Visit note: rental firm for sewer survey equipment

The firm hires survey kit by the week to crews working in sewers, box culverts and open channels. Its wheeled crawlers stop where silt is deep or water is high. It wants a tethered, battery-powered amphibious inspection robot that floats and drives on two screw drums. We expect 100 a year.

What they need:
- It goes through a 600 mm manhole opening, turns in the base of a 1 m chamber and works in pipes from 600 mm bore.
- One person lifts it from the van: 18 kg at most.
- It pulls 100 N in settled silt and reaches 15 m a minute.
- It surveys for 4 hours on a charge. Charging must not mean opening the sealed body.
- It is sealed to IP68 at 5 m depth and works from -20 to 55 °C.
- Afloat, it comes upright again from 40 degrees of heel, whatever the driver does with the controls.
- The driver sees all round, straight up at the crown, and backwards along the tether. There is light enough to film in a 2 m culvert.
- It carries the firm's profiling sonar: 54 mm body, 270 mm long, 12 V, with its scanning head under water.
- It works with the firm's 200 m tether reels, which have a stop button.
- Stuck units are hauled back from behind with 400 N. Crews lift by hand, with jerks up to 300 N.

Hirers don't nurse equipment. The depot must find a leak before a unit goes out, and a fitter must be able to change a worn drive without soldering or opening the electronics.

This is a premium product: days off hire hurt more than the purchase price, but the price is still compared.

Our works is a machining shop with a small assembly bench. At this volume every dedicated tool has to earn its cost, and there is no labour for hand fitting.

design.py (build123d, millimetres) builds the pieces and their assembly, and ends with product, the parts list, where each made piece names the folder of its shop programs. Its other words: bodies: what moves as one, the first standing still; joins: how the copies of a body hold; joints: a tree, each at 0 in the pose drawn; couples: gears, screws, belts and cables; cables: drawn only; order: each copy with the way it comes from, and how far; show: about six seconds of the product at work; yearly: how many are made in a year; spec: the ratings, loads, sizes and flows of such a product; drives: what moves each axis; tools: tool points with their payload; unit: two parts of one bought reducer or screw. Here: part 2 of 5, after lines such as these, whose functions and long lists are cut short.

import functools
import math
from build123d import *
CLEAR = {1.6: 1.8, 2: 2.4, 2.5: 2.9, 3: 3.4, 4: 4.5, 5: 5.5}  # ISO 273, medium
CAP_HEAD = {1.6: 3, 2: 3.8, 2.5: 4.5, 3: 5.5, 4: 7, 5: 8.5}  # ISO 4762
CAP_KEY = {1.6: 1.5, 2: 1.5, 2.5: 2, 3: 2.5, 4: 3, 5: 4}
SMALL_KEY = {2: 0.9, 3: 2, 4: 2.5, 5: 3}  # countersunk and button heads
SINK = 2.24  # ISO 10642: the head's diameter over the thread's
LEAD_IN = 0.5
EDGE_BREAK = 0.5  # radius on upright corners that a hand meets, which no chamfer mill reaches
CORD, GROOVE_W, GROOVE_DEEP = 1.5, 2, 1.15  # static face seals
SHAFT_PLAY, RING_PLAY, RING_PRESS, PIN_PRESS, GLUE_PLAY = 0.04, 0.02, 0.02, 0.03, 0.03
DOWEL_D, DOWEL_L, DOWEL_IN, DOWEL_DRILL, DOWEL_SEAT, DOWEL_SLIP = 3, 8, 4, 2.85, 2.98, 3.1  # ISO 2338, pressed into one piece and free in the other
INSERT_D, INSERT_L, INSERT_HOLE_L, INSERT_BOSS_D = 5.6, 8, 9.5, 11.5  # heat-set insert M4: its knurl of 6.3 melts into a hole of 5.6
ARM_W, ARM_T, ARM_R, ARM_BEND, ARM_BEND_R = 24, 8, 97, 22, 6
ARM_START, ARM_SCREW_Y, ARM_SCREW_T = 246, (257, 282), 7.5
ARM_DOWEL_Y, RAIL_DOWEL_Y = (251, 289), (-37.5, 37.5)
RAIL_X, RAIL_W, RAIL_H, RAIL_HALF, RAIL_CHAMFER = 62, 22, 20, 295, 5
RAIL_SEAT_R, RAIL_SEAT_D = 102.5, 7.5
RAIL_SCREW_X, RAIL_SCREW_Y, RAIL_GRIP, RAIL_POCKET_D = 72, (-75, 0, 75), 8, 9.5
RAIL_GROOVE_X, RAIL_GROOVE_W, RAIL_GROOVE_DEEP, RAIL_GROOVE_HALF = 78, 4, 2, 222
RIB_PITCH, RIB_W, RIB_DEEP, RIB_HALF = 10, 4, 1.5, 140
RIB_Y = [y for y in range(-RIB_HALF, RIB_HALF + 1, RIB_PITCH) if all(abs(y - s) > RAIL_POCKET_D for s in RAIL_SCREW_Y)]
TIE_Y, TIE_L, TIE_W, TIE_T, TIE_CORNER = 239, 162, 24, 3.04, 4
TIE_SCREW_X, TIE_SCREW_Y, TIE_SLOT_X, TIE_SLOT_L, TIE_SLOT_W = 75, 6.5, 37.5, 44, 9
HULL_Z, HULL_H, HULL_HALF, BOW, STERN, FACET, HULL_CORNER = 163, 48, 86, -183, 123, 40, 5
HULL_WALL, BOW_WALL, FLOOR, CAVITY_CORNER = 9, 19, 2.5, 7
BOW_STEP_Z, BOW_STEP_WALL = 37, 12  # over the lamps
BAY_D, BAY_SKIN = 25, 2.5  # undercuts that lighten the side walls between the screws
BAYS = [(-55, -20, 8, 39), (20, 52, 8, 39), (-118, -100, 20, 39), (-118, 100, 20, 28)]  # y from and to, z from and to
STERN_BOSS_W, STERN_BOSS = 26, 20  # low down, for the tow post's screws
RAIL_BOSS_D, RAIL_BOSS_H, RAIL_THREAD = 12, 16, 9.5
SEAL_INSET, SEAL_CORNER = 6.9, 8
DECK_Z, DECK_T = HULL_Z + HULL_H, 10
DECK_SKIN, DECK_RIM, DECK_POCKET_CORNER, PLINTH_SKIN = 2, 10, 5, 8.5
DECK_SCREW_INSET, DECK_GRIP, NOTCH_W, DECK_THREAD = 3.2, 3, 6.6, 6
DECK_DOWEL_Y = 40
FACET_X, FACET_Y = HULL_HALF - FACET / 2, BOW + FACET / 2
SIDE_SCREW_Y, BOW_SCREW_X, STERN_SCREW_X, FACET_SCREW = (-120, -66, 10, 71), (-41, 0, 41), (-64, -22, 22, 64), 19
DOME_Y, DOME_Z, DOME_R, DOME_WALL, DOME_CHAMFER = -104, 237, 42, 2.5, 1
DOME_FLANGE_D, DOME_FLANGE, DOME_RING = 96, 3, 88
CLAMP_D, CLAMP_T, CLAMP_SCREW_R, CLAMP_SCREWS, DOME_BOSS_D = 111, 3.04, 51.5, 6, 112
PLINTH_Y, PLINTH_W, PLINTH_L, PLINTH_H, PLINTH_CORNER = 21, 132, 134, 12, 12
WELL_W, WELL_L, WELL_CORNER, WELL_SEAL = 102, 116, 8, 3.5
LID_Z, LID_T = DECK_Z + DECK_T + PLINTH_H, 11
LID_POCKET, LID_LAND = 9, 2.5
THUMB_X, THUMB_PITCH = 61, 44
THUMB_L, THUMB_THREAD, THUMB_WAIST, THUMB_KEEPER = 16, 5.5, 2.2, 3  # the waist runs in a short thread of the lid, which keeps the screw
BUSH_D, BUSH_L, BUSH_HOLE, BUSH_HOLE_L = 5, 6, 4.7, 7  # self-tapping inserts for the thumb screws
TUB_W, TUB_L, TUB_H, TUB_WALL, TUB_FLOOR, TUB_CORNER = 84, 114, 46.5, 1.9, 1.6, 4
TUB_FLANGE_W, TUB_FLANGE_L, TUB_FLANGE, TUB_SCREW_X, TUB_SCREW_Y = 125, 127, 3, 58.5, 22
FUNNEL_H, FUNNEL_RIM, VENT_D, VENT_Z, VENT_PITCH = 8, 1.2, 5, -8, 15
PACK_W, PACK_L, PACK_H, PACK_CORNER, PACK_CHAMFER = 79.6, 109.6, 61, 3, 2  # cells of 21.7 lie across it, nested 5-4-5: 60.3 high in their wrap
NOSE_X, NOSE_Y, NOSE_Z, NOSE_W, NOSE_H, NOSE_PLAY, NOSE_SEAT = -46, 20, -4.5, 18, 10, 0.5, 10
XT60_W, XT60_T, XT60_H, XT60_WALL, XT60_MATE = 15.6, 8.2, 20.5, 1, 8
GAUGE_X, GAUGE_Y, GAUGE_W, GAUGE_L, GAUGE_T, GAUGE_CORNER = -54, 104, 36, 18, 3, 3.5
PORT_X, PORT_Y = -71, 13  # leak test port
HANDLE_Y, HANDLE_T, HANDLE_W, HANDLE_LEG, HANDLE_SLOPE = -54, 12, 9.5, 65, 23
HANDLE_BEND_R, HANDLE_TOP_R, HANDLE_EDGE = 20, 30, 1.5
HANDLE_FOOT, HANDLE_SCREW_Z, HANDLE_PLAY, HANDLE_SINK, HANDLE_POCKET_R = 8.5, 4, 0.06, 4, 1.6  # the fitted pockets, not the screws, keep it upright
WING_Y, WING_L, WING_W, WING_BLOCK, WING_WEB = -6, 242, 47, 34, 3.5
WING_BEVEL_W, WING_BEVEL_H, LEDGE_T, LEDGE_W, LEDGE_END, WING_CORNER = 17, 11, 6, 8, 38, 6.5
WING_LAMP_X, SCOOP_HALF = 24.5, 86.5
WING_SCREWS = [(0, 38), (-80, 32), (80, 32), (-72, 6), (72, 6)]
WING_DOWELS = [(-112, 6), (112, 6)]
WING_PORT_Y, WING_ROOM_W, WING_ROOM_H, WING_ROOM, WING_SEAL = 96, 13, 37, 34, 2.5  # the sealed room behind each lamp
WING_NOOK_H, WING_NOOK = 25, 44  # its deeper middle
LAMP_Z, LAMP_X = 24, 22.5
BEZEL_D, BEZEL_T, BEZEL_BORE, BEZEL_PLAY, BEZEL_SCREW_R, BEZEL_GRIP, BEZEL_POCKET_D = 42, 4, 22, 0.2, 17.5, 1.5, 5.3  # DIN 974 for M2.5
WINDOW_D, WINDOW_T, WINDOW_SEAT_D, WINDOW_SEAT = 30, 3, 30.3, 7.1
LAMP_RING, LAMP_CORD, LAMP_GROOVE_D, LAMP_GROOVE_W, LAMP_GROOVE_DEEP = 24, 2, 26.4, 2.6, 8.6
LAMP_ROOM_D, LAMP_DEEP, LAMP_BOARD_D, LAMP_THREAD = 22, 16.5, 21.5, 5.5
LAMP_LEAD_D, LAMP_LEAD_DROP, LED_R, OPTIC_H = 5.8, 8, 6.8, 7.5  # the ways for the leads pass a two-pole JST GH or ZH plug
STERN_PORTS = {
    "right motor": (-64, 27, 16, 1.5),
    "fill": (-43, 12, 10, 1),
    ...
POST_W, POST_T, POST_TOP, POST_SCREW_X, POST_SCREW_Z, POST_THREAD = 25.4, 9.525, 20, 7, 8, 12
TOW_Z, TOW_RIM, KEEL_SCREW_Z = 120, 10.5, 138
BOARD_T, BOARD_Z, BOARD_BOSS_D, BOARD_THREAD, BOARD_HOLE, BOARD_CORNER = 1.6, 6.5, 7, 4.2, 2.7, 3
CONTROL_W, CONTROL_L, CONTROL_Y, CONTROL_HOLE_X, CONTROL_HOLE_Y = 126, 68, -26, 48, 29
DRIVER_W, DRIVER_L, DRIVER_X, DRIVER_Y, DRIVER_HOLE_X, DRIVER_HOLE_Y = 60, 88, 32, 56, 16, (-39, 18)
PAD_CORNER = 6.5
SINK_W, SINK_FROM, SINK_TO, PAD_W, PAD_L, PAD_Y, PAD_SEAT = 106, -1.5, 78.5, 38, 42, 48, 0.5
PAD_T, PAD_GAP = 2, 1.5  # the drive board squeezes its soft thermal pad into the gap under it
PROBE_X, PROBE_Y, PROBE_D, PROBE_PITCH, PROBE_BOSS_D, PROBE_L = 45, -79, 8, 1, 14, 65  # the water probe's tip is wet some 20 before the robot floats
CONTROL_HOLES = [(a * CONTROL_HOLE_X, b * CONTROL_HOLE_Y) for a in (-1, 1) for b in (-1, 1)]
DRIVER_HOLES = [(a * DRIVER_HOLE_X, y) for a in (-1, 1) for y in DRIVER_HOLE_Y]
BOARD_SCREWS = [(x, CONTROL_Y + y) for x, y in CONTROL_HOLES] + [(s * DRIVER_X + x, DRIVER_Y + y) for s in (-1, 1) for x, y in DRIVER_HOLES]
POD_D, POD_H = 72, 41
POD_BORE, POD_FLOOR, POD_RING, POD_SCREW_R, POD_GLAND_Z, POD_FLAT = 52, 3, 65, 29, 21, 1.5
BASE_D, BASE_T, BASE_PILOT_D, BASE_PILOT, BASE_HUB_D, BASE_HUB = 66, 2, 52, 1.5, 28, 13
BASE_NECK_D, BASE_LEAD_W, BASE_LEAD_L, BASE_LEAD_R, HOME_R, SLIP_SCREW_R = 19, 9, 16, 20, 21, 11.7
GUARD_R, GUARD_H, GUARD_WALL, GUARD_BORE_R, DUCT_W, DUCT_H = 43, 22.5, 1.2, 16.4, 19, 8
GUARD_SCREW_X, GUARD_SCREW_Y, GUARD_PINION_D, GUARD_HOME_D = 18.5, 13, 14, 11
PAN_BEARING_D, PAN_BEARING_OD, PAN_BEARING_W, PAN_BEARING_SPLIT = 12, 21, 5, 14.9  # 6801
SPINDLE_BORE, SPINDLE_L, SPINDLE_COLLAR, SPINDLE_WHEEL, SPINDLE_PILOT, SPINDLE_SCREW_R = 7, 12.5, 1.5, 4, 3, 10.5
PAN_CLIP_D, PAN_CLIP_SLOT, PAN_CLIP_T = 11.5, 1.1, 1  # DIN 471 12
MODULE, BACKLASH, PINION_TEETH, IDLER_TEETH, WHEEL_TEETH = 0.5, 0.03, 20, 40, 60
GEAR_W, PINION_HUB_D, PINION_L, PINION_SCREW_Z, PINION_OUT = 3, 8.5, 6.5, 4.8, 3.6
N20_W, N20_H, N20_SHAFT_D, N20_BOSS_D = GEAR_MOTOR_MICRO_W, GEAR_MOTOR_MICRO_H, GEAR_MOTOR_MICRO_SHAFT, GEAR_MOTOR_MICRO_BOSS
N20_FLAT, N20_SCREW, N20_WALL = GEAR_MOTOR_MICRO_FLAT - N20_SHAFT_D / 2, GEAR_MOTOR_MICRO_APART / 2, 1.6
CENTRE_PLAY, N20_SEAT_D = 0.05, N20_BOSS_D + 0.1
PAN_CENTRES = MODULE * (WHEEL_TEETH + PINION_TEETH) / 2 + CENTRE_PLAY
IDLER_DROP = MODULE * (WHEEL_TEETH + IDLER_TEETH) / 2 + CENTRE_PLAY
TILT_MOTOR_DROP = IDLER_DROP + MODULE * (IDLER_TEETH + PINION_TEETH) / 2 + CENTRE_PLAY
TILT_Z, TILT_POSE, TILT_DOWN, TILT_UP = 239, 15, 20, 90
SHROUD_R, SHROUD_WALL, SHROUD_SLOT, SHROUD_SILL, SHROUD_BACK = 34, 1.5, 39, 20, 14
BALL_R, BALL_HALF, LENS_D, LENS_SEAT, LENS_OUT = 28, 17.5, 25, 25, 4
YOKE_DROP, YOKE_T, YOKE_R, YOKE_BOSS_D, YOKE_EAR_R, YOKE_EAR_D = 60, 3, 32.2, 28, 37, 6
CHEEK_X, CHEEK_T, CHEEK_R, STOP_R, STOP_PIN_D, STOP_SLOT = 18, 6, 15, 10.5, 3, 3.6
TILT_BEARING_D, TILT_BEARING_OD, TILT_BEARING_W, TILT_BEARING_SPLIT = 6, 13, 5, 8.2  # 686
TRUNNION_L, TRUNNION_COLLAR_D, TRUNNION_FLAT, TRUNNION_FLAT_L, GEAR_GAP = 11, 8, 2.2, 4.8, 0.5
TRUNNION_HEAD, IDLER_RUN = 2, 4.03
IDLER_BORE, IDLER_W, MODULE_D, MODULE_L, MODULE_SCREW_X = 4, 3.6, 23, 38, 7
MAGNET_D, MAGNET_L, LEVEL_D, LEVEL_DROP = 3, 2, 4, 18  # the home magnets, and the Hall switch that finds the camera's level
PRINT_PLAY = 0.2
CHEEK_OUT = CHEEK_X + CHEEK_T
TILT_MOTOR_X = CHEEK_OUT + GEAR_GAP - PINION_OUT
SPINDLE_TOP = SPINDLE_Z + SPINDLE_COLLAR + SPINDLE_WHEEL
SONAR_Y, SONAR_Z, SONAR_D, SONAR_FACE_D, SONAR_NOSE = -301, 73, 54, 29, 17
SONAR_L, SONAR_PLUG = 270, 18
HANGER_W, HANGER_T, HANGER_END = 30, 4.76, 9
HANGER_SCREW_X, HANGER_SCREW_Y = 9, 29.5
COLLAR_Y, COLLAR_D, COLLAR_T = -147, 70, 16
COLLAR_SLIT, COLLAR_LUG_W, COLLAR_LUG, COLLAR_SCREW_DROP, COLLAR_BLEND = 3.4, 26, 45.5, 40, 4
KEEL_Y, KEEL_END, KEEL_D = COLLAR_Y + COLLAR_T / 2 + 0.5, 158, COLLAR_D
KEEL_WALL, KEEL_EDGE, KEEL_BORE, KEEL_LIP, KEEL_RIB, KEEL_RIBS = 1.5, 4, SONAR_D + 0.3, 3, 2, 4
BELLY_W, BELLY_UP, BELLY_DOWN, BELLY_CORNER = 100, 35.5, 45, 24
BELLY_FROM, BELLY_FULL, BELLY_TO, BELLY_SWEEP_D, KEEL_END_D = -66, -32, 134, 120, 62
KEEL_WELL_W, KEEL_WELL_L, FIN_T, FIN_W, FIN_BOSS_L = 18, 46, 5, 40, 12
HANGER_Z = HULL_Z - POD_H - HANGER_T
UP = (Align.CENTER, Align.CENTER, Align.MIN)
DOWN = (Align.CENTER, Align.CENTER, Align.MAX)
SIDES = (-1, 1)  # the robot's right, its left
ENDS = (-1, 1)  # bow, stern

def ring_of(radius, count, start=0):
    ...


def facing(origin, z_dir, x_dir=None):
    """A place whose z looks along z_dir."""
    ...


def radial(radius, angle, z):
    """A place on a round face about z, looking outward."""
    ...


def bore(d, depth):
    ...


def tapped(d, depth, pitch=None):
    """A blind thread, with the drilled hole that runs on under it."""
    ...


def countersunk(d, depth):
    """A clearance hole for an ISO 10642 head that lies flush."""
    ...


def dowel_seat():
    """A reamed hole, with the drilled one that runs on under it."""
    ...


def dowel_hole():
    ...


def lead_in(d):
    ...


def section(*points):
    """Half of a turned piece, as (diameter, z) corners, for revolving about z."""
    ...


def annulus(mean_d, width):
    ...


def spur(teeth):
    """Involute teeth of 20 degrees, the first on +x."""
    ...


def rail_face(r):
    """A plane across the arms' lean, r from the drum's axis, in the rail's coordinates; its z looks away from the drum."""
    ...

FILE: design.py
RAIL_ARM_SCREWS = [(end * y, t) for end in ENDS for y in ARM_SCREW_Y for t in (-ARM_SCREW_T, ARM_SCREW_T)]
RAIL_ARM_DOWELS = [rail_face(ARM_R).location * Pos(end * y, 0) * Rot(180, 0, 0) for end in ENDS for y in ARM_DOWEL_Y]
RAIL_DOWELS = [(RAIL_SCREW_X - RAIL_X, y) for y in RAIL_DOWEL_Y]
RAIL_TIE_SCREWS = [(TIE_SCREW_X - RAIL_X, end * TIE_Y + way * TIE_SCREW_Y) for end in ENDS for way in (-1, 1)]


def make_rail():
    with BuildPart() as rail:
        with BuildSketch(Plane.XZ):
            Polygon((0, -RAIL_H), (RAIL_W, -RAIL_H), (RAIL_W, 0), (RAIL_CHAMFER, 0), (0, -RAIL_CHAMFER), align=None)
        extrude(amount=RAIL_HALF, both=True)
        with BuildSketch():
            with Locations((RAIL_W / 2, 0)):
                RectangleRounded(RAIL_W, 2 * RAIL_HALF, EDGE_BREAK)
        extrude(amount=-RAIL_H, mode=Mode.INTERSECT)
        split(bisect_by=rail_face(ARM_R), keep=Keep.TOP)
        with BuildSketch():
            with Locations((RAIL_GROOVE_X - RAIL_X, 0)):
                SlotOverall(2 * RAIL_GROOVE_HALF, RAIL_GROOVE_W, rotation=90)
        extrude(amount=-RAIL_GROOVE_DEEP, mode=Mode.SUBTRACT)
        with BuildSketch(rail_face(ARM_R)):
            with Locations(*[(y, 0) for y in RIB_Y]):
                Rectangle(RIB_W, 2 * ARM_W)
        extrude(amount=RIB_DEEP, mode=Mode.SUBTRACT)
        with Locations(*[rail_face(RAIL_SEAT_R).location * Pos(y, t) for y, t in RAIL_ARM_SCREWS]):
            Cylinder(RAIL_SEAT_D / 2, RAIL_H, align=UP, mode=Mode.SUBTRACT)
            bore(CLEAR[4], RAIL_H)
        with Locations(*RAIL_TIE_SCREWS):
            bore(4, RAIL_H)
        with Locations(*[(RAIL_SCREW_X - RAIL_X, y, -RAIL_GRIP) for y in RAIL_SCREW_Y]):
            Cylinder(CLEAR[5] / 2, RAIL_GRIP, align=UP, mode=Mode.SUBTRACT)
            bore(RAIL_POCKET_D, RAIL_H)
        with Locations(*RAIL_DOWELS):
            dowel_seat()
        with Locations(*RAIL_ARM_DOWELS):
            dowel_hole()
    return rail.part


def make_tie_bar():
    with BuildPart() as bar:
        with BuildSketch():
            RectangleRounded(TIE_L, TIE_W, TIE_CORNER)
            with GridLocations(2 * TIE_SLOT_X, 0, 2, 1):
                SlotOverall(TIE_SLOT_L, TIE_SLOT_W, mode=Mode.SUBTRACT)
            with GridLocations(2 * TIE_SCREW_X, 2 * TIE_SCREW_Y, 2, 2):
                Circle(CLEAR[4] / 2, mode=Mode.SUBTRACT)
        extrude(amount=TIE_T)
    return bar.part


# ================================================================ hull, deck and wings
def hull_plan(inset=0, corner=HULL_CORNER, bow_inset=None):
    """The hull from above, drawn in by inset; bow and facets by bow_inset."""
    bow_inset = bow_inset or inset
    side, bow, stern = HULL_HALF - inset, BOW + bow_inset, STERN - inset
    diagonal = FACET_X - FACET_Y - bow_inset * math.sqrt(2)
    right = [(diagonal + bow, bow), (side, side - diagonal), (side, stern)]
    with BuildSketch() as plan:
        Polygon(*right, *[(-x, y) for x, y in right[::-1]], align=None)
        if corner:
            fillet(plan.vertices(), corner)
    return plan.sketch


def facet(side):
    """The middle of a bow facet at the hull's bottom: z looks out, y up."""
    return facing((side * FACET_X, FACET_Y, 0), (side, -1, 0), (1, side, 0))


def deck_screws():
    """x, y and the outward direction of each screw round the deck's edge."""
    inset = DECK_SCREW_INSET
    screws = [(side * (HULL_HALF - inset), y, 90 - 90 * side) for side in SIDES for y in SIDE_SCREW_Y]
    screws += [(x, BOW + inset, -90) for x in BOW_SCREW_X] + [(x, STERN - inset, 90) for x in STERN_SCREW_X]
    for side in SIDES:
        for way in (-1, 1):
            spot = (facet(side) * Pos(way * FACET_SCREW, 0, -inset)).position
            screws.append((spot.X, spot.Y, -90 + 45 * side))
    return screws


# Each lamp: its place (z looks out, y up) and the angle of its first screw.
BOW_LAMPS = [(facing((side * LAMP_X, BOW, LAMP_Z), (0, -1, 0), (1, 0, 0)), 90 - 90 * side) for side in SIDES]
FACET_LAMPS = [(facet(side) * Pos(0, LAMP_Z), 90 + 90 * side) for side in SIDES]
WING_LAMPS = [(facing((WING_LAMP_X, end * WING_L / 2, LAMP_Z), (0, end, 0), (-end, 0, 0)), 90) for end in ENDS]


def lamp_seat(place, clock, lead_depth):
    with Locations(place):
        bore(BEZEL_D + BEZEL_PLAY, BEZEL_T)
        bore(WINDOW_SEAT_D, WINDOW_SEAT)
        bore(LAMP_ROOM_D, LAMP_DEEP)
        with Locations((0, -LAMP_LEAD_DROP)):
            bore(LAMP_LEAD_D, lead_depth)
        with Locations((0, 0, -BEZEL_T)), PolarLocations(BEZEL_SCREW_R, 3, clock):
            tapped(2.5, LAMP_THREAD)
    extrude(place * annulus(LAMP_GROOVE_D, LAMP_GROOVE_W), -LAMP_GROOVE_DEEP, mode=Mode.SUBTRACT)


def hull_cavity(bosses=(), bow_wall=BOW_WALL):
    """The hull's room from above; low down it goes round the stern boss, and round the bosses for the rails at each y."""
    with BuildSketch() as cavity:
        add(hull_plan(HULL_WALL, 0, bow_wall))
        if bosses:
            with Locations((0, STERN)):
                RectangleRounded(STERN_BOSS_W, 2 * STERN_BOSS, 3.5, mode=Mode.SUBTRACT)
            with Locations(*[(side * HULL_HALF, y) for side in SIDES for y in bosses]):
                RectangleRounded(2 * (HULL_HALF - RAIL_SCREW_X) + RAIL_BOSS_D, RAIL_BOSS_D, 3.5, mode=Mode.SUBTRACT)
        walls = hull_plan(HULL_WALL, 0, bow_wall).wire()
        fillet([v for v in cavity.vertices() if walls.distance_to(v) < 0.01], CAVITY_CORNER)
    return cavity.sketch


def side_place(side, y, z):
    return facing((side * HULL_HALF, y, z), (side, 0, 0))


def stern_place(x, z):
    return facing((x, STERN, z), (0, 1, 0), (1, 0, 0))


WING_THREAD, WING_PORT_Z = 6, LAMP_Z - LAMP_LEAD_DROP
POD_SCREWS, POD_DOWELS = ring_of(POD_SCREW_R, 4, 45), ring_of(POD_SCREW_R, 4)[:2]
DECK_DOWELS = [(side * (HULL_HALF - DECK_SCREW_INSET), DECK_DOWEL_Y) for side in SIDES]
POST_SCREWS = [(side * POST_SCREW_X, POST_SCREW_Z) for side in SIDES]
BAY_X, SINK_H = HULL_HALF - BAY_SKIN - BAY_D / 2, BOARD_Z - PAD_GAP + PAD_SEAT


def make_hull():
    with BuildPart() as hull:
        extrude(hull_plan(), HULL_H)
        extrude(Pos(0, 0, BOW_STEP_Z) * hull_cavity(bow_wall=BOW_STEP_WALL), HULL_H, mode=Mode.SUBTRACT)
        extrude(Pos(0, 0, RAIL_BOSS_H) * hull_cavity(), HULL_H, mode=Mode.SUBTRACT)
        extrude(Pos(0, 0, BOARD_Z) * hull_cavity(RAIL_SCREW_Y), HULL_H, mode=Mode.SUBTRACT)
        extrude(Pos(0, 0, FLOOR) * hull_cavity(RAIL_SCREW_Y + RAIL_DOWEL_Y), HULL_H, mode=Mode.SUBTRACT)
        for start, stop, low, high in BAYS:
            with BuildSketch(Plane.XY.offset(low)):
                with Locations(*[(side * BAY_X, (start + stop) / 2) for side in SIDES]):
                    SlotCenterToCenter(stop - start, BAY_D, rotation=90)
            extrude(amount=high - low, mode=Mode.SUBTRACT)
        with BuildSketch():  # raised floor that takes the drive boards' heat
            with Locations((0, (SINK_FROM + SINK_TO) / 2)):
                RectangleRounded(SINK_W, SINK_TO - SINK_FROM, 4)
        extrude(amount=SINK_H)
        with BuildSketch(Plane.XY.offset(BOARD_Z - PAD_GAP)):
            with Locations(*[(side * DRIVER_X, PAD_Y) for side in SIDES]):
                RectangleRounded(PAD_W, PAD_L, PAD_CORNER)
        extrude(amount=PAD_SEAT, mode=Mode.SUBTRACT)
        with BuildSketch():  # bosses for the boards and the water probe; the two pairs that stand close are joined
            with Locations(*BOARD_SCREWS):
                Circle(BOARD_BOSS_D / 2)
            near, far = CONTROL_Y + CONTROL_HOLE_Y, DRIVER_Y + DRIVER_HOLE_Y[0]
            with Locations(*[(side * CONTROL_HOLE_X, (near + far) / 2) for side in SIDES]):
                Rectangle(BOARD_BOSS_D, far - near)
            with Locations((PROBE_X, PROBE_Y)):
                Circle(PROBE_BOSS_D / 2)
        extrude(amount=BOARD_Z)
        with Locations((PROBE_X, PROBE_Y, BOARD_Z)):
            bore(PROBE_D, BOARD_Z)
        with Locations(*[(x, y, BOARD_Z) for x, y in BOARD_SCREWS]):
            tapped(2.5, BOARD_THREAD)
        with BuildSketch(Plane.XY.offset(HULL_H)):
            add(hull_plan(SEAL_INSET - GROOVE_W / 2, SEAL_CORNER + GROOVE_W / 2))
            add(hull_plan(SEAL_INSET + GROOVE_W / 2, SEAL_CORNER - GROOVE_W / 2), mode=Mode.SUBTRACT)
        extrude(amount=-GROOVE_DEEP, mode=Mode.SUBTRACT)
        with Locations(*[(x, y, HULL_H) for x, y, _ in deck_screws()]):
            tapped(3, DECK_THREAD)
        with Locations((0, 0, HULL_H)), Locations(*DECK_DOWELS):
            dowel_hole()
        with Locations((0, DOME_Y, FLOOR)):
            bore(BASE_PILOT_D + PRINT_PLAY, FLOOR)
            with Locations(*POD_SCREWS):
                bore(CLEAR[3], FLOOR)
            with Locations(*POD_DOWELS):
                dowel_hole()
        for place, clock in BOW_LAMPS + FACET_LAMPS:
            lamp_seat(place, clock, BOW_WALL + 2)
        for side in SIDES:
            with Locations(*[facing((side * RAIL_SCREW_X, y, 0), (0, 0, -1)) for y in RAIL_SCREW_Y]):
                tapped(5, RAIL_THREAD)
            with Locations(*[side_place(side, WING_Y + y, z) for y, z in WING_SCREWS]):
                tapped(3, WING_THREAD)
            with Locations(*[facing((side * RAIL_SCREW_X, y, 0), (0, 0, -1)) for y in RAIL_DOWEL_Y], *[side_place(side, WING_Y + y, z) for y, z in WING_DOWELS]):
                dowel_hole()
            with Locations(*[side_place(side, WING_Y + end * WING_PORT_Y, WING_PORT_Z) for end in ENDS]):
                bore(LAMP_LEAD_D, HULL_WALL + 1)
        for x, z, d, _ in STERN_PORTS.values():
            with Locations(stern_place(x, z)):
                bore(d, HULL_WALL + 3)
        with Locations(*[stern_place(x, z) for x, z in POST_SCREWS]):
            tapped(5, POST_THREAD)
    return hull.part


POST_TOW, POST_KEEL = TOW_Z - HULL_Z, KEEL_SCREW_Z - HULL_Z


def make_tow_post():
    """y = 0 at the hull's bottom."""
    with BuildPart() as post:
        with BuildSketch():
            with Locations((0, POST_TOP)):
                Rectangle(POST_W, POST_TOP - POST_TOW + TOW_RIM, align=(Align.CENTER, Align.MAX))
        extrude(amount=POST_T)
        for spots, d in ((POST_SCREWS, CLEAR[5]), ([(0, POST_KEEL)], CLEAR[4]), ([(0, POST_TOW)], 6)):
            with Locations((0, 0, POST_T)), Locations(*spots):
                bore(d, POST_T)
    return post.part


def well_plan(outset=0):
    with BuildSketch() as plan:
        with Locations((0, PLINTH_Y)):
            RectangleRounded(WELL_W + 2 * outset, WELL_L + 2 * outset, WELL_CORNER + outset)
    return plan.sketch


THUMB_SCREWS = [(side * THUMB_X, k * THUMB_PITCH) for side in SIDES for k in (-1, 0, 1)]
CLAMP_SCREW_SPOTS = ring_of(CLAMP_SCREW_R, CLAMP_SCREWS)
TUB_SCREWS = [(a * TUB_SCREW_X, b * TUB_SCREW_Y) for a in (-1, 1) for b in (-1, 1)]
HANDLE_X, HANDLE_THREAD, DECK_PAD = HULL_HALF - HANDLE_W, 12, 26


def deck_pocket():
    """The lightening pocket under the deck, round the dome's boss and the pads for handle, test port and gauge."""
    with BuildSketch() as pocket:
        add(hull_plan(DECK_RIM, 0))
        with Locations(*[(side * HULL_HALF, HANDLE_Y) for side in SIDES], (-HULL_HALF, PORT_Y)):
            RectangleRounded(2 * DECK_PAD, DECK_PAD, 4, mode=Mode.SUBTRACT)
        with Locations((GAUGE_X - GAUGE_W / 2, GAUGE_Y + GAUGE_L / 2)):
            RectangleRounded(2 * (GAUGE_W + GAUGE_T), 2 * (GAUGE_L + GAUGE_T), 4, mode=Mode.SUBTRACT)
        rim = hull_plan(DECK_RIM, 0).wire()
        fillet([v for v in pocket.vertices() if rim.distance_to(v) < 0.01], DECK_POCKET_CORNER)
        with Locations((0, DOME_Y)):
            Circle(DOME_BOSS_D / 2, mode=Mode.SUBTRACT)
    return pocket.sketch


def make_deck():
    top = DECK_T + PLINTH_H
    with BuildPart() as deck:
        extrude(hull_plan(), DECK_T)
        with BuildSketch(Plane.XY.offset(DECK_T)):
            with Locations((0, PLINTH_Y)):
                RectangleRounded(PLINTH_W, PLINTH_L, PLINTH_CORNER)
        extrude(amount=PLINTH_H)
        extrude(deck_pocket(), DECK_T - DECK_SKIN, mode=Mode.SUBTRACT)
        with BuildSketch():
            with Locations((0, PLINTH_Y)):
                RectangleRounded(PLINTH_W - 2 * DECK_SKIN, PLINTH_L - 2 * DECK_SKIN, PLINTH_CORNER - DECK_SKIN)
        extrude(amount=top - PLINTH_SKIN, mode=Mode.SUBTRACT)
        extrude(well_plan(), top, mode=Mode.SUBTRACT)
        with BuildSketch(Plane.XY.offset(top)):
            add(well_plan(WELL_SEAL + GROOVE_W / 2))
            add(well_plan(WELL_SEAL - GROOVE_W / 2), mode=Mode.SUBTRACT)
        extrude(amount=-GROOVE_DEEP, mode=Mode.SUBTRACT)
        with Locations(*[(x, PLINTH_Y + y, top) for x, y in THUMB_SCREWS]):
            bore(BUSH_HOLE, BUSH_HOLE_L)
        with Locations(facing((0, PLINTH_Y, top - PLINTH_SKIN), (0, 0, -1), (1, 0, 0))), Locations(*TUB_SCREWS):
            tapped(3, DECK_THREAD)
        with Locations(*[facing((x, y, 0), (0, 0, -1)) for x, y in DECK_DOWELS]):
            dowel_seat()
        with Locations(facing((0, DOME_Y, 0), (0, 0, -1), (1, 0, 0))):
            bore(2 * (DOME_R + PRINT_PLAY), DECK_T)
            bore(DOME_FLANGE_D + 2 * PRINT_PLAY, DOME_FLANGE)
            with Locations(*CLAMP_SCREW_SPOTS):
                tapped(3, DECK_THREAD)
        with Locations((0, DOME_Y, DECK_T)):
            Cone(DOME_R + PRINT_PLAY, DOME_R + PRINT_PLAY + DOME_CHAMFER, DOME_CHAMFER, align=DOWN, mode=Mode.SUBTRACT)
        extrude(Pos(0, DOME_Y) * annulus(DOME_RING + CORD, GROOVE_W), DOME_FLANGE + GROOVE_DEEP, mode=Mode.SUBTRACT)
        with BuildSketch(Plane.XY.offset(DECK_GRIP)):  # the screws' heads lie in notches of the edge
            with Locations(*[Pos(x, y) * Rot(0, 0, angle) * Pos(NOTCH_W / 2, 0) for x, y, angle in deck_screws()]):
                SlotCenterToCenter(NOTCH_W, NOTCH_W)
        extrude(amount=DECK_T - DECK_GRIP, mode=Mode.SUBTRACT)
        upright = deck.edges(Select.LAST).filter_by(Axis.Z)
        fillet([edge for edge in upright if hull_plan().wire().distance_to(edge) < DECK_GRIP + LEAD_IN], EDGE_BREAK)
        with Locations(*[(x, y, DECK_GRIP) for x, y, _ in deck_screws()]):
            bore(CLEAR[3], DECK_GRIP)
        with BuildSketch(Plane.XY.offset(DECK_T)):
            with Locations(*[(side * HULL_HALF, HANDLE_Y) for side in SIDES]):
                RectangleRounded(2 * HANDLE_W, HANDLE_T + 2 * HANDLE_PLAY, HANDLE_POCKET_R)
        extrude(amount=-HANDLE_FOOT, mode=Mode.SUBTRACT)
        with Locations(*[facing((side * HANDLE_X, HANDLE_Y, DECK_T - HANDLE_SCREW_Z), (side, 0, 0)) for side in SIDES]):
            tapped(4, HANDLE_THREAD)
        with BuildSketch(Plane.XY.offset(DECK_T)):
            with Locations((GAUGE_X, GAUGE_Y)):
                RectangleRounded(GAUGE_W + PRINT_PLAY, GAUGE_L + PRINT_PLAY, GAUGE_CORNER)
        extrude(amount=-GAUGE_T, mode=Mode.SUBTRACT)
        with Locations((GAUGE_X, GAUGE_Y, DECK_T)):
            bore(LAMP_LEAD_D, DECK_T)
        with Locations((PORT_X, PORT_Y, DECK_T)):
            bore(3, DECK_T)
            countersunk(3, 1)
    return deck.part


def make_dome_clamp():
    with BuildPart() as clamp:
        with BuildSketch():
            Circle(CLAMP_D / 2)
            Circle(DOME_R - DOME_WALL, mode=Mode.SUBTRACT)
            with Locations(*CLAMP_SCREW_SPOTS):
                Circle(CLEAR[3] / 2, mode=Mode.SUBTRACT)
        extrude(amount=CLAMP_T)
    return clamp.part


def handle_outline(inset=0):
    """The gable that the handle follows; y = 0 on the deck."""
    slope = math.radians(HANDLE_SLOPE)
    half = HULL_HALF - inset
    ridge = HANDLE_LEG + HULL_HALF * math.tan(slope) - inset / math.cos(slope)
    eaves = ridge - half * math.tan(slope)
    with BuildSketch() as gable:
        Polygon((half, -HANDLE_FOOT), (half, eaves), (0, ridge), (-half, eaves), (-half, -HANDLE_FOOT), align=None)
        fillet(gable.vertices().group_by(Axis.Y)[-1], HANDLE_TOP_R - inset)
        fillet(gable.vertices().group_by(Axis.Y)[1], HANDLE_BEND_R - inset)
    return gable.sketch


def make_handle():
    with BuildPart() as handle:
        with BuildSketch():
            add(handle_outline())
            add(handle_outline(HANDLE_W), mode=Mode.SUBTRACT)
        extrude(amount=HANDLE_T)
        chamfer([e for face in handle.faces().filter_by(Plane.XY) for e in face.edges()], HANDLE_EDGE)
        with Locations(*[facing((side * HULL_HALF, -HANDLE_SCREW_Z, HANDLE_T / 2), (side, 0, 0)) for side in SIDES]):
            bore(CLEAR[4], HANDLE_W)
            bore(CAP_HEAD[4] + 0.5, HANDLE_SINK)
    return handle.part


WING_LEAD_DEPTH = WING_L / 2 - WING_PORT_Y
WING_DOWELS_AT = [facing((0, y, z), (-1, 0, 0)) for y, z in WING_DOWELS]


def wing_room(end, outset=0, height=WING_ROOM_H):
    """The mouth of the room behind a lamp, on the face that lies against the hull."""
    with BuildSketch(Plane.YZ) as mouth:
        with Locations((end * WING_PORT_Y, LAMP_Z)):
            SlotOverall(height + 2 * outset, WING_ROOM_W + 2 * outset, rotation=90)
    return mouth.sketch


def make_lamp_wing():
    gap, bevel = WING_L / 2 - WING_BLOCK, WING_W - WING_BEVEL_W
    with BuildPart() as wing:
        with BuildSketch(Plane.XZ):
            Polygon((0, 0), (bevel, 0), (WING_W, WING_BEVEL_H), (WING_W, HULL_H - WING_BEVEL_H), (bevel, HULL_H), (0, HULL_H), align=None)
        extrude(amount=WING_L / 2, both=True)
        with BuildSketch(Plane.YZ.offset(WING_WEB)):  # the bay between the two lamp blocks
            RectangleRounded(2 * gap, 2 * (HULL_H - LEDGE_T), WING_CORNER)
        extrude(amount=WING_W, mode=Mode.SUBTRACT)
        with BuildSketch(Plane.XY.offset(HULL_H)) as scoop:  # the ledge over it is scooped
            with BuildLine():
                ThreePointArc((LEDGE_END, -SCOOP_HALF), (LEDGE_W, 0), (LEDGE_END, SCOOP_HALF))
                Polyline((LEDGE_END, SCOOP_HALF), (2 * WING_W, SCOOP_HALF), (2 * WING_W, -SCOOP_HALF), (LEDGE_END, -SCOOP_HALF))
            make_face()
            fillet(scoop.vertices().filter_by_position(Axis.X, LEDGE_END - 1, LEDGE_END + 1), WING_CORNER)
        extrude(amount=-HULL_H / 2, mode=Mode.SUBTRACT)
        for place, clock in WING_LAMPS:
            lamp_seat(place, clock, WING_LEAD_DEPTH)
        for end in ENDS:
            extrude(wing_room(end), WING_ROOM, dir=(1, 0, 0), mode=Mode.SUBTRACT)
            extrude(wing_room(end, height=WING_NOOK_H), WING_NOOK, dir=(1, 0, 0), mode=Mode.SUBTRACT)
            extrude(wing_room(end, WING_SEAL + GROOVE_W / 2) - wing_room(end, WING_SEAL - GROOVE_W / 2), GROOVE_DEEP, dir=(1, 0, 0), mode=Mode.SUBTRACT)
        with Locations(*[facing((WING_WEB, y, z), (1, 0, 0)) for y, z in WING_SCREWS]):
            bore(CLEAR[3], WING_WEB)
        with Locations(*WING_DOWELS_AT):
            dowel_seat()
    return wing.part

def make_lamp_bezel():
    with BuildPart() as bezel:
        revolve(section((BEZEL_BORE, -BEZEL_T), (BEZEL_D, -BEZEL_T), (BEZEL_D, 0), (BEZEL_BORE + 2, 0), (BEZEL_BORE, -1)), Axis.Z)
        with PolarLocations(BEZEL_SCREW_R, 3):
            bore(CLEAR[2.5], BEZEL_T)
            bore(BEZEL_POCKET_D, BEZEL_T - BEZEL_GRIP)
    return bezel.part


# ================================================================ battery bay
LID_OUTSET = WELL_SEAL - LID_LAND
NOSE_REACH = XT60_T / 2 + PRINT_PLAY - NOSE_X


def make_battery_lid():
    with BuildPart() as lid:
        with BuildSketch():
            RectangleRounded(PLINTH_W, PLINTH_L, PLINTH_CORNER)
        extrude(amount=LID_T)
        with BuildSketch():
            RectangleRounded(WELL_W + 2 * LID_OUTSET, WELL_L + 2 * LID_OUTSET, WELL_CORNER + LID_OUTSET)
        extrude(amount=LID_POCKET, mode=Mode.SUBTRACT)
        with Locations(Rot(180, 0, 0)), Locations(*THUMB_SCREWS):
            bore(CLEAR[3], LID_T - THUMB_KEEPER)
            bore(3, LID_T)
    return lid.part


def nose_plan(outset=0):
    """The pack's nose from above."""
    with BuildSketch() as plan:
        with Locations((-NOSE_REACH - outset, NOSE_Y)):
            Rectangle(NOSE_REACH - PACK_W / 2 + outset + LEAD_IN, NOSE_W + 2 * outset, align=(Align.MIN, Align.CENTER))
    return plan.sketch


def make_battery_tub():
    pocket = TUB_W - 2 * TUB_WALL, TUB_L - 2 * TUB_WALL, TUB_CORNER - TUB_WALL
    rim = WELL_W - 2 * PRINT_PLAY, WELL_L - 2 * PRINT_PLAY, WELL_CORNER
    with BuildPart() as tub:
        for sizes, height in (((TUB_W, TUB_L, TUB_CORNER), -TUB_H), ((TUB_FLANGE_W, TUB_FLANGE_L, PLINTH_CORNER), -TUB_FLANGE), (rim, FUNNEL_H)):
            with BuildSketch():
                RectangleRounded(*sizes)
            extrude(amount=height)
        extrude(nose_plan(NOSE_PLAY + TUB_WALL), NOSE_Z - NOSE_SEAT)
        with BuildSketch():
            RectangleRounded(*pocket)
        extrude(amount=TUB_FLOOR - TUB_H, mode=Mode.SUBTRACT)
        with BuildSketch():
            RectangleRounded(*pocket)
        with BuildSketch(Plane.XY.offset(FUNNEL_H)):
            RectangleRounded(rim[0] - 2 * FUNNEL_RIM, rim[1] - 2 * FUNNEL_RIM, rim[2] - FUNNEL_RIM)
        loft(mode=Mode.SUBTRACT)
        extrude(Pos(0, 0, NOSE_Z) * nose_plan(NOSE_PLAY), FUNNEL_H - NOSE_Z, mode=Mode.SUBTRACT)
        with Locations((NOSE_X, NOSE_Y, NOSE_Z)):
            Box(XT60_T + PRINT_PLAY, XT60_W + PRINT_PLAY, TUB_H, align=DOWN, mode=Mode.SUBTRACT)
        with Locations(*TUB_SCREWS):
            bore(CLEAR[3], TUB_FLANGE)
        with Locations(facing((0, TUB_L / 2, VENT_Z), (0, 1, 0), (1, 0, 0))), GridLocations(VENT_PITCH, 0, 4, 1):  # the bay breathes with the hull and its relief valve
            bore(VENT_D, TUB_WALL)
    return tub.part


# ================================================================ camera
HANGER_SCREWS = [(a * HANGER_SCREW_X, b * HANGER_SCREW_Y) for a in (-1, 1) for b in (-1, 1)]
HANGER_THREAD, POD_THREAD = 8.5, 6.5


def make_camera_pod():
    with BuildPart() as pod:
        revolve(section((0, -POD_H), (POD_D - 2, -POD_H), (POD_D, 1 - POD_H), (POD_D, 0), (POD_BORE, 0), (POD_BORE, POD_FLOOR - POD_H), (0, POD_FLOOR - POD_H)), Axis.Z)
        extrude(annulus(POD_RING + CORD, GROOVE_W), -GROOVE_DEEP, mode=Mode.SUBTRACT)
        with Locations(*POD_SCREWS):
            tapped(3, POD_THREAD)
        with Locations(*POD_DOWELS):
            dowel_seat()
        with Locations(Pos(0, 0, -POD_H) * Rot(180, 0, 0)), Locations(*HANGER_SCREWS):
            tapped(4, HANGER_THREAD)
        with Locations(radial(POD_D / 2 - POD_FLAT, 90, -POD_GLAND_Z)):
            Cylinder(9, POD_FLAT, align=UP, mode=Mode.SUBTRACT)
            bore(12, POD_D / 4)
    return pod.part


# The pan motor stands ahead of the spindle, the home sensor to the right, the way for the leads to the left.
PAN_MOTOR_SCREWS = [(way * N20_SCREW, -PAN_CENTRES) for way in (-1, 1)]
SLIP_SCREWS = ring_of(SLIP_SCREW_R, 3, 90)
SLIP_THREAD = 4.5
HOME_SPOT, GUARD_SCREWS = (-HOME_R, 0), [(a * GUARD_SCREW_X, b * GUARD_SCREW_Y) for a, b in ((1, -1), (1, 1), (-1, 1))]


def lead_way(inset=0):
    """The oval in the pan base, which passes the plugs."""
    with BuildSketch() as oval:
        with Locations((BASE_LEAD_R, 0)):
            SlotOverall(BASE_LEAD_L - 2 * inset, BASE_LEAD_W - 2 * inset, rotation=90)
    return oval.sketch


def make_pan_base():
    seat = BASE_T - 2 * PAN_BEARING_W
    with BuildPart() as base:
        revolve(section((PAN_BEARING_OD + 2 * LEAD_IN, BASE_T), (BASE_D, BASE_T), (BASE_D, 0), (BASE_PILOT_D, 0), (BASE_PILOT_D, -BASE_PILOT), (BASE_HUB_D, -BASE_PILOT),
                        (BASE_HUB_D, -BASE_HUB), (BASE_NECK_D, -BASE_HUB), (BASE_NECK_D, seat), (PAN_BEARING_OD + GLUE_PLAY, seat), (PAN_BEARING_OD + GLUE_PLAY, BASE_T - LEAD_IN)), Axis.Z)
        with BuildSketch(Plane.XY.offset(BASE_T - N20_WALL)):
            with Locations((0, -PAN_CENTRES - 1)):
                RectangleRounded(N20_W + 4, N20_H + 3, 2)
        extrude(amount=-BASE_T - BASE_PILOT + N20_WALL, mode=Mode.SUBTRACT)
        with Locations((0, 0, BASE_T)):
            for spots, d in ((POD_SCREWS, CLEAR[3]), (POD_DOWELS, DOWEL_SLIP), (PAN_MOTOR_SCREWS, CLEAR[1.6]), ([(0, -PAN_CENTRES)], N20_SEAT_D), ([HOME_SPOT], 5),
                             (GUARD_SCREWS, 2)):
                with Locations(*spots):
                    bore(d, BASE_T + BASE_PILOT)
        extrude(lead_way(), BASE_T, both=True, mode=Mode.SUBTRACT)
        with Locations(*[facing((x, y, -BASE_HUB), (0, 0, -1)) for x, y in SLIP_SCREWS]):
            tapped(2, SLIP_THREAD)
    return base.part


def make_pan_guard():
    """The duct is open below, so it is laid over the leads."""
    with BuildPart() as guard:
        Cylinder(GUARD_R, GUARD_H, align=UP)
        with Locations((0, 0, GUARD_WALL)):
            Cylinder(GUARD_R - GUARD_WALL, GUARD_H, align=UP, mode=Mode.SUBTRACT)
        with BuildSketch():
            Rectangle(GUARD_R, DUCT_W, align=(Align.MIN, Align.CENTER))
            Circle(GUARD_R - GUARD_WALL / 2, mode=Mode.INTERSECT)
        extrude(amount=DUCT_H)
        with BuildSketch():
            Rectangle(2 * GUARD_R, DUCT_W - 2 * GUARD_WALL, align=(Align.MIN, Align.CENTER))
            Circle(GUARD_BORE_R + GUARD_WALL, mode=Mode.SUBTRACT)
        extrude(amount=DUCT_H - GUARD_WALL, mode=Mode.SUBTRACT)
        with Locations((0, 0, DUCT_H)):
            for spots, d in (([(0, 0)], 2 * GUARD_BORE_R), ([(0, -PAN_CENTRES)], GUARD_PINION_D), ([HOME_SPOT], GUARD_HOME_D), (POD_SCREWS, CAP_HEAD[3] + 1.5), (GUARD_SCREWS, CLEAR[2])):
                with Locations(*spots):
                    bore(d, DUCT_H)
    return guard.part


YOKE_SCREWS = ring_of(SPINDLE_SCREW_R, 3, 90)


def make_pan_spindle():
    top, fit = SPINDLE_COLLAR + SPINDLE_WHEEL, PAN_BEARING_D
    with BuildPart() as spindle:
        extrude(Pos(0, 0, SPINDLE_COLLAR) * spur(WHEEL_TEETH), SPINDLE_WHEEL)
        revolve(section((0, -SPINDLE_L), (fit - LEAD_IN, -SPINDLE_L), (fit, LEAD_IN / 2 - SPINDLE_L), (fit, 0), (PAN_BEARING_SPLIT, 0), (PAN_BEARING_SPLIT, top), (fit, top),
                        (fit, top + SPINDLE_PILOT), (0, top + SPINDLE_PILOT)), Axis.Z)
        extrude(Pos(0, 0, -2 * PAN_BEARING_W) * annulus(PAN_CLIP_D + 1, 1), -PAN_CLIP_SLOT, mode=Mode.SUBTRACT)
        Cylinder(SPINDLE_BORE / 2, 2 * SPINDLE_L, mode=Mode.SUBTRACT)
        with Locations((0, 0, top)), Locations(*YOKE_SCREWS):
            bore(2.5, SPINDLE_WHEEL)
    return spindle.part


def make_pinion():
    with BuildPart() as pinion:
        extrude(spur(PINION_TEETH), GEAR_W)
        Cylinder(PINION_HUB_D / 2, PINION_L, align=UP)
        Cylinder(N20_SHAFT_D / 2 + 0.01, PINION_L, align=UP, mode=Mode.SUBTRACT)
        with Locations(radial(PINION_HUB_D / 2, 90, PINION_SCREW_Z)):
            bore(2, PINION_HUB_D / 2)
    return pinion.part


def make_idler():
    with BuildPart() as idler:
        extrude(spur(IDLER_TEETH), IDLER_W)
        Cylinder(IDLER_RUN / 2, IDLER_W, align=UP, mode=Mode.SUBTRACT)
    return idler.part


def trunnion_section(collar):
    return section((0, -TRUNNION_L), (TILT_BEARING_D - 2 * LEAD_IN, -TRUNNION_L), (TILT_BEARING_D, LEAD_IN - TRUNNION_L), (TILT_BEARING_D, 0), (TRUNNION_COLLAR_D, 0),
                   (TRUNNION_COLLAR_D, collar), (0, collar))


def make_tilt_wheel():
    with BuildPart() as wheel:
        extrude(Pos(0, 0, GEAR_GAP) * spur(WHEEL_TEETH), GEAR_W)
        revolve(trunnion_section(GEAR_GAP + 1), Axis.Z)
        with Locations((TRUNNION_FLAT, 0, -TRUNNION_L)):
            Box(TILT_BEARING_D, TILT_BEARING_D, TRUNNION_FLAT_L, align=(Align.MIN, Align.CENTER, Align.MIN), mode=Mode.SUBTRACT)
    return wheel.part


def make_trunnion():
    with BuildPart() as pin:
        revolve(trunnion_section(TRUNNION_HEAD), Axis.Z)
    return pin.part


def cheek(side, x=CHEEK_OUT, drop=0):
    """A place on the yoke's side that looks outward; its x points down."""
    return facing((side * x, 0, -drop), (side, 0, 0), (0, 0, -1))


YOKE_FOOT = TILT_Z - SPINDLE_TOP
YOKE_GRIP = 4
SHROUD_SCREWS = [(0, way * YOKE_EAR_R) for way in (-1, 1)]
SHROUD_EAR_T, YOKE_EAR_T = 2, 5


def make_camera_yoke():
    deck = YOKE_T - YOKE_DROP
    with BuildPart() as yoke:
        with BuildSketch(Plane.XY.offset(-YOKE_DROP)):
            Circle(YOKE_R)
            SlotCenterToCenter(2 * YOKE_EAR_R, YOKE_EAR_D, rotation=90)
            with Locations(*[Pos(x, y) * Rot(0, 0, math.degrees(math.atan2(y, x))) * Pos(2, 0) for x, y in POD_SCREWS]):  # ways for the base's screws
                SlotCenterToCenter(4, CAP_HEAD[3] + 1, mode=Mode.SUBTRACT)
        extrude(amount=YOKE_T)
        with Locations((0, 0, -YOKE_FOOT)):
            Cylinder(YOKE_BOSS_D / 2, YOKE_FOOT - YOKE_DROP, align=UP)
            Cylinder((PAN_BEARING_D + PRINT_PLAY) / 2, YOKE_FOOT + deck, align=UP, mode=Mode.SUBTRACT)
            with Locations((0, 0, YOKE_GRIP)), Locations(*YOKE_SCREWS):
                bore(CLEAR[2.5], YOKE_GRIP)
                Cylinder(CAP_HEAD[2.5] / 2 + 0.3, YOKE_FOOT, align=UP, mode=Mode.SUBTRACT)
        for side in SIDES:
            with BuildSketch(Plane(cheek(side))):
                Circle(CHEEK_R)
                Rectangle(-deck, 2 * CHEEK_R, align=(Align.MIN, Align.CENTER))
            extrude(amount=-CHEEK_T)
            with Locations(cheek(side)):
                bore(TILT_BEARING_OD + GLUE_PLAY, TILT_BEARING_W)
                bore(TILT_BEARING_OD - 2, CHEEK_T)
        with Locations(cheek(1, drop=IDLER_DROP)):
            bore(4, CHEEK_T)
        with Locations(cheek(-1, drop=LEVEL_DROP)):
            bore(LEVEL_D + PRINT_PLAY, CHEEK_T)
        with Locations(cheek(1, TILT_MOTOR_X, TILT_MOTOR_DROP)):  # the motor's seat, and its way in through the other cheek
            Box(N20_H + 2 * PRINT_PLAY, N20_W + 2 * PRINT_PLAY, 2 * CHEEK_OUT, align=DOWN, mode=Mode.SUBTRACT)
            with Locations((0, 0, N20_WALL)):
                Cylinder(N20_SCREW + 2, CHEEK_T, align=UP, mode=Mode.SUBTRACT)
                bore(N20_SEAT_D, N20_WALL)
                with GridLocations(0, 2 * N20_SCREW, 1, 2):
                    bore(CLEAR[1.6], N20_WALL)
        with BuildSketch(Plane(cheek(-1))):  # the tilt's two stops
            with BuildLine(mode=Mode.PRIVATE) as path:
                CenterArc((0, 0), STOP_R, -TILT_DOWN, TILT_DOWN + TILT_UP)
            SlotArc(path.wire(), STOP_SLOT)
        extrude(amount=-CHEEK_T, mode=Mode.SUBTRACT)
        with Locations((0, 0, deck)), Locations(*SHROUD_SCREWS):
            Cylinder(YOKE_EAR_D / 2, YOKE_EAR_T, align=DOWN)
            bore(1.7, YOKE_EAR_T)
        with Locations(facing((0, -HOME_R, -YOKE_DROP), (0, 0, -1))):
            bore(MAGNET_D + PRINT_PLAY, MAGNET_L)
    return yoke.part


def make_camera_shroud():
    skirt = YOKE_DROP - YOKE_T
    with BuildPart() as shroud:
        revolve(dome_section(SHROUD_R, SHROUD_WALL, skirt), Axis.Z)
        with BuildSketch(Plane.XY.offset(-skirt)):
            SlotCenterToCenter(2 * YOKE_EAR_R, YOKE_EAR_D, rotation=90)
            Circle(SHROUD_R - SHROUD_WALL / 2, mode=Mode.SUBTRACT)
        extrude(amount=SHROUD_EAR_T)
        with Locations((0, 0, SHROUD_EAR_T - skirt)), Locations(*SHROUD_SCREWS):
            bore(2.5, SHROUD_EAR_T)
        with BuildSketch(Plane.XZ):  # the camera's slot, up the front and over the top
            with Locations((0, SHROUD_R - SHROUD_SILL)):
                RectangleRounded(SHROUD_SLOT, 2 * SHROUD_R, 12)
        extrude(amount=SHROUD_R + 1, mode=Mode.SUBTRACT)
        with BuildSketch():
            RectangleRounded(SHROUD_SLOT, 2 * SHROUD_BACK, 12)
        extrude(amount=SHROUD_R + 1, mode=Mode.SUBTRACT)
    return shroud.part


def dome_section(radius, wall, skirt):
    """Half of a hemisphere on a straight skirt."""
    inner = radius - wall
    with BuildSketch(Plane.XZ) as half:
        with BuildLine():
            Polyline((inner, 0), (inner, -skirt), (radius, -skirt), (radius, 0))
            RadiusArc((radius, 0), (0, radius), -radius)
            Line((0, radius), (0, inner))
            RadiusArc((0, inner), (inner, 0), inner)
        make_face()
    return half.sketch


MODULE_BACK, MODULE_GRIP = MODULE_L - LENS_SEAT, 2.5


def make_camera_ball():
    """The lens looks along -y."""
    deep = BALL_HALF - (CHEEK_OUT - TRUNNION_L) + PRINT_PLAY
    with BuildPart() as ball:
        Sphere(BALL_R, rotation=(0, 90, 0))
        with Locations((0, -LENS_SEAT, 0)):
            Box(2 * BALL_HALF, 3 * BALL_R, 3 * BALL_R, align=(Align.CENTER, Align.MIN, Align.CENTER), mode=Mode.INTERSECT)
        with Locations(facing((0, MODULE_BACK, 0), (0, 1, 0), (1, 0, 0))):
            bore(MODULE_D + 2 * PRINT_PLAY, MODULE_L)
            with Locations((0, -2, 0)):  # the lead's way down
                Box(4, BALL_R, BALL_R, align=(Align.CENTER, Align.MIN, Align.MIN), mode=Mode.SUBTRACT)
            with Locations((0, 0, MODULE_GRIP)), GridLocations(2 * MODULE_SCREW_X, 0, 2, 1):
                bore(CLEAR[2.5], MODULE_GRIP)
                Cylinder(CAP_HEAD[2.5] / 2 + 0.3, BALL_R, align=UP, mode=Mode.SUBTRACT)
        for side in SIDES:
            with BuildSketch(Plane(cheek(side, BALL_HALF))):
                Circle((TILT_BEARING_D + PRINT_PLAY) / 2)
                if side > 0:  # the flat that the tilt wheel drives
                    with Locations((TRUNNION_FLAT + PRINT_PLAY / 2, 0)):
                        Rectangle(TILT_BEARING_D, TILT_BEARING_D, align=(Align.MIN, Align.CENTER), mode=Mode.SUBTRACT)
            extrude(amount=-deep, mode=Mode.SUBTRACT)
        with Locations(cheek(-1, BALL_HALF) * Pos(STOP_R, 0)):
            bore(STOP_PIN_D + PRINT_PLAY / 2, deep)
        with Locations(cheek(-1, BALL_HALF, LEVEL_DROP)):
            bore(MAGNET_D + PRINT_PLAY, MAGNET_L)
    return ball.part


# ================================================================ sonar mount and keel float
COLLAR_TOP, COLLAR_THREAD = HANGER_Z - SONAR_Z, 12.3
COLLAR_SCREWS = [(side * HANGER_SCREW_X, COLLAR_Y - DOME_Y) for side in SIDES]


def make_sonar_hanger():
    with BuildPart() as hanger:
        with BuildSketch():
            with Locations((0, HANGER_SCREW_Y + HANGER_END)):
                RectangleRounded(HANGER_W, HANGER_SCREW_Y + DOME_Y - COLLAR_Y + 2 * HANGER_END, 4, align=(Align.CENTER, Align.MAX))
            with Locations(*HANGER_SCREWS, *COLLAR_SCREWS):
                Circle(CLEAR[4] / 2, mode=Mode.SUBTRACT)
        extrude(amount=HANGER_T)
    return hanger.part


def make_sonar_clamp():
    """A slit collar; y points up to the hanger."""
    with BuildPart() as clamp:
        with BuildSketch() as outline:
            Circle(COLLAR_D / 2)
            Rectangle(HANGER_W, COLLAR_TOP, align=(Align.CENTER, Align.MIN))
            Rectangle(COLLAR_LUG_W, COLLAR_LUG, align=(Align.CENTER, Align.MAX))
            fillet([v for v in outline.vertices() if abs(math.hypot(v.X, v.Y) - COLLAR_D / 2) < 0.01 and abs(v.X) < COLLAR_D / 3], COLLAR_BLEND)
            Circle(SONAR_D / 2 + 0.02, mode=Mode.SUBTRACT)
            Rectangle(COLLAR_SLIT, COLLAR_LUG, align=(Align.CENTER, Align.MAX), mode=Mode.SUBTRACT)
        extrude(amount=COLLAR_T / 2, both=True)
        with Locations(*[facing((way * HANGER_SCREW_X, COLLAR_TOP, 0), (0, 1, 0)) for way in (-1, 1)]):
            tapped(4, COLLAR_THREAD)
        with Locations(facing((COLLAR_LUG_W / 2, -COLLAR_SCREW_DROP, 0), (1, 0, 0))):
            bore(CLEAR[4], COLLAR_LUG_W / 2)
            bore(4, COLLAR_LUG_W)
    return clamp.part


KEEL_L, KEEL_SEAT_L = KEEL_END - KEEL_Y, SONAR_Y + SONAR_L + LEAD_IN - KEEL_Y
FIN_AT = Pos(0, KEEL_SCREW_Z - SONAR_Z, STERN - KEEL_Y)


def keel_body(inset=0):
    """A tube that swells to a rounded box, and tapers again at the stern."""
    outline = [(KEEL_D, KEEL_Y), (KEEL_D, BELLY_FROM), (BELLY_SWEEP_D, BELLY_FULL), (BELLY_SWEEP_D, BELLY_TO), (KEEL_END_D, KEEL_END)]
    with BuildPart() as body:
        with BuildSketch(Plane.XZ):
            Polygon(*[(d / 2, y - KEEL_Y) for d, y in outline], *[(-d / 2, y - KEEL_Y) for d, y in outline[::-1]], align=None)
            if inset:
                offset(amount=-inset, kind=Kind.INTERSECTION)
            split(bisect_by=Plane.YZ)
        revolve(axis=Axis.Z)
        with BuildSketch():
            with Locations((0, (BELLY_UP - BELLY_DOWN) / 2)):
                RectangleRounded(BELLY_W - 2 * inset, BELLY_UP + BELLY_DOWN - 2 * inset, BELLY_CORNER - inset)
        extrude(amount=KEEL_L, mode=Mode.INTERSECT)
    return body.part


def keel_hollow():
    """Behind the lip and round the ribs that bear on the sonar's tail."""
    with BuildPart() as hollow:
        add(keel_body(KEEL_WALL))
        split(bisect_by=Plane.XY.offset(KEEL_LIP))
        with PolarLocations(BELLY_SWEEP_D / 4, KEEL_RIBS, 45):
            Box(BELLY_SWEEP_D / 2, KEEL_RIB, KEEL_SEAT_L, align=UP, mode=Mode.SUBTRACT)
    return hollow.part


def sonar_room():
    """The sonar's tail, and the well in which its lead rises."""
    Cylinder(KEEL_BORE / 2, KEEL_SEAT_L, align=UP, mode=Mode.SUBTRACT)
    with BuildSketch(Plane.XZ.offset(KEEL_WELL_W / 2)) as well:
        with Locations((0, KEEL_SEAT_L - KEEL_WELL_W / 2)):
            RectangleRounded(KEEL_WELL_W, KEEL_WELL_L + KEEL_WELL_W / 2, KEEL_EDGE, align=(Align.CENTER, Align.MIN))
    extrude(well.sketch, KEEL_D, dir=(0, 1, 0), mode=Mode.SUBTRACT)


def make_keel_float():
    """A foam-filled shell behind the collar; z looks astern, and y up to the fin that the tow post holds."""
    with BuildPart() as keel:
        add(keel_body())
        top = FIN_AT.position.Y
        with BuildSketch(Plane.XY.offset(FIN_AT.position.Z - FIN_BOSS_L)):
            Polygon((FIN_W / 2, KEEL_D / 4), (INSERT_BOSS_D / 2 - 1, top), (1 - INSERT_BOSS_D / 2, top), (-FIN_W / 2, KEEL_D / 4), align=None)
        extrude(amount=FIN_T)
        with Locations(FIN_AT):
            Cylinder(INSERT_BOSS_D / 2, FIN_BOSS_L, align=DOWN)
            bore(INSERT_D, INSERT_HOLE_L)
        add(keel_hollow(), mode=Mode.SUBTRACT)
        sonar_room()
        with Locations(Rot(180, 0, 0)):
            lead_in(KEEL_BORE)
    return keel.part


def keel_foam():
    """Poured round a mandrel that keeps the sonar's room."""
    with BuildPart() as foam:
        add(keel_hollow())
        sonar_room()
    return foam.part


# ================================================================ circuit boards
def board(width, length, holes):
    with BuildPart() as laminate:
        with BuildSketch():
            RectangleRounded(width, length, BOARD_CORNER)
            with Locations(*holes):
                Circle(BOARD_HOLE / 2, mode=Mode.SUBTRACT)
        extrude(amount=BOARD_T)
    return laminate.part


def make_controller_board():
    return board(CONTROL_W, CONTROL_L, CONTROL_HOLES)


def make_drive_board():
    return board(DRIVER_W, DRIVER_L, DRIVER_HOLES)


def make_lamp_board():
    with BuildPart() as laminate:
        Cylinder(LAMP_BOARD_D / 2, BOARD_T, align=UP)
    return laminate.part


# ================================================================ bought: fasteners, seals and bearings
def key_socket(across, z, depth):
    with BuildSketch(Plane.XY.offset(z)) as hexagon:
        RegularPolygon(across / 2, 6, major_radius=False)
    extrude(hexagon.sketch, -depth, mode=Mode.SUBTRACT)


def shank(d, length):
    return [(0, -length), (0.76 * d, -length), (d, 0.12 * d - length)]


def cap_screw(d, length):
    """ISO 4762."""
    with BuildPart() as screw:
        revolve(section(*shank(d, length), (d, 0), (CAP_HEAD[d], 0), (CAP_HEAD[d], 0.9 * d), (CAP_HEAD[d] - 0.2 * d, d), (0, d)), Axis.Z)
        key_socket(CAP_KEY[d], d, 0.55 * d)
    return screw.part


def countersunk_screw(d, length):
    """ISO 10642."""
    with BuildPart() as screw:
        revolve(section(*shank(d, length), (d, (1 - SINK) * d / 2), (SINK * d, 0), (0, 0)), Axis.Z)
        key_socket(SMALL_KEY[d], 0, 0.44 * d)
    return screw.part


def button_screw(d, length):
    """ISO 7380."""
    with BuildPart() as screw:
        revolve(section(*shank(d, length), (d, 0), (1.9 * d, 0), (1.9 * d, 0.1 * d), (1.5 * d, 0.37 * d), (0.85 * d, 0.55 * d), (0, 0.55 * d)), Axis.Z)
        key_socket(SMALL_KEY[d], 0.55 * d, 0.35 * d)
    return screw.part


def set_screw(d, length):
    """ISO 4026."""
    with BuildPart() as screw:
        revolve(section(*shank(d, length), (d, 0), (0, 0)), Axis.Z)
        key_socket(0.9 if d == 2 else d / 2, 0, 0.4 * length)
    return screw.part


def make_tapping_screw():
    with BuildPart() as screw:
        revolve(section((0, -6.5), (0.4, -6.5), (2.2, -4.7), (2.2, 0), (4.2, 0), (4.2, 1), (2.8, 1.8), (0, 1.8)), Axis.Z)
        with Locations((0, 0, 1.8)), PolarLocations(0, 2, angular_range=180):
            Box(2, 0.5, 1, align=DOWN, mode=Mode.SUBTRACT)
    return screw.part


def make_thumb_screw():
    """DIN 464 M3, waisted to DIN 7964."""
    waist = THUMB_THREAD - THUMB_L
    with BuildPart() as screw:
        revolve(section(*shank(3, THUMB_L), (3, waist), (THUMB_WAIST, waist + LEAD_IN), (THUMB_WAIST, 0), (6, 0), (6, 5), (11.4, 5), (12, 5.3), (12, 7.2), (11.4, 7.5), (0, 7.5)), Axis.Z)
        with Locations((0, 0, 6.25)), PolarLocations(6, 24):
            Box(0.6, 0.6, 2.5, rotation=(0, 0, 45), mode=Mode.SUBTRACT)
    return screw.part
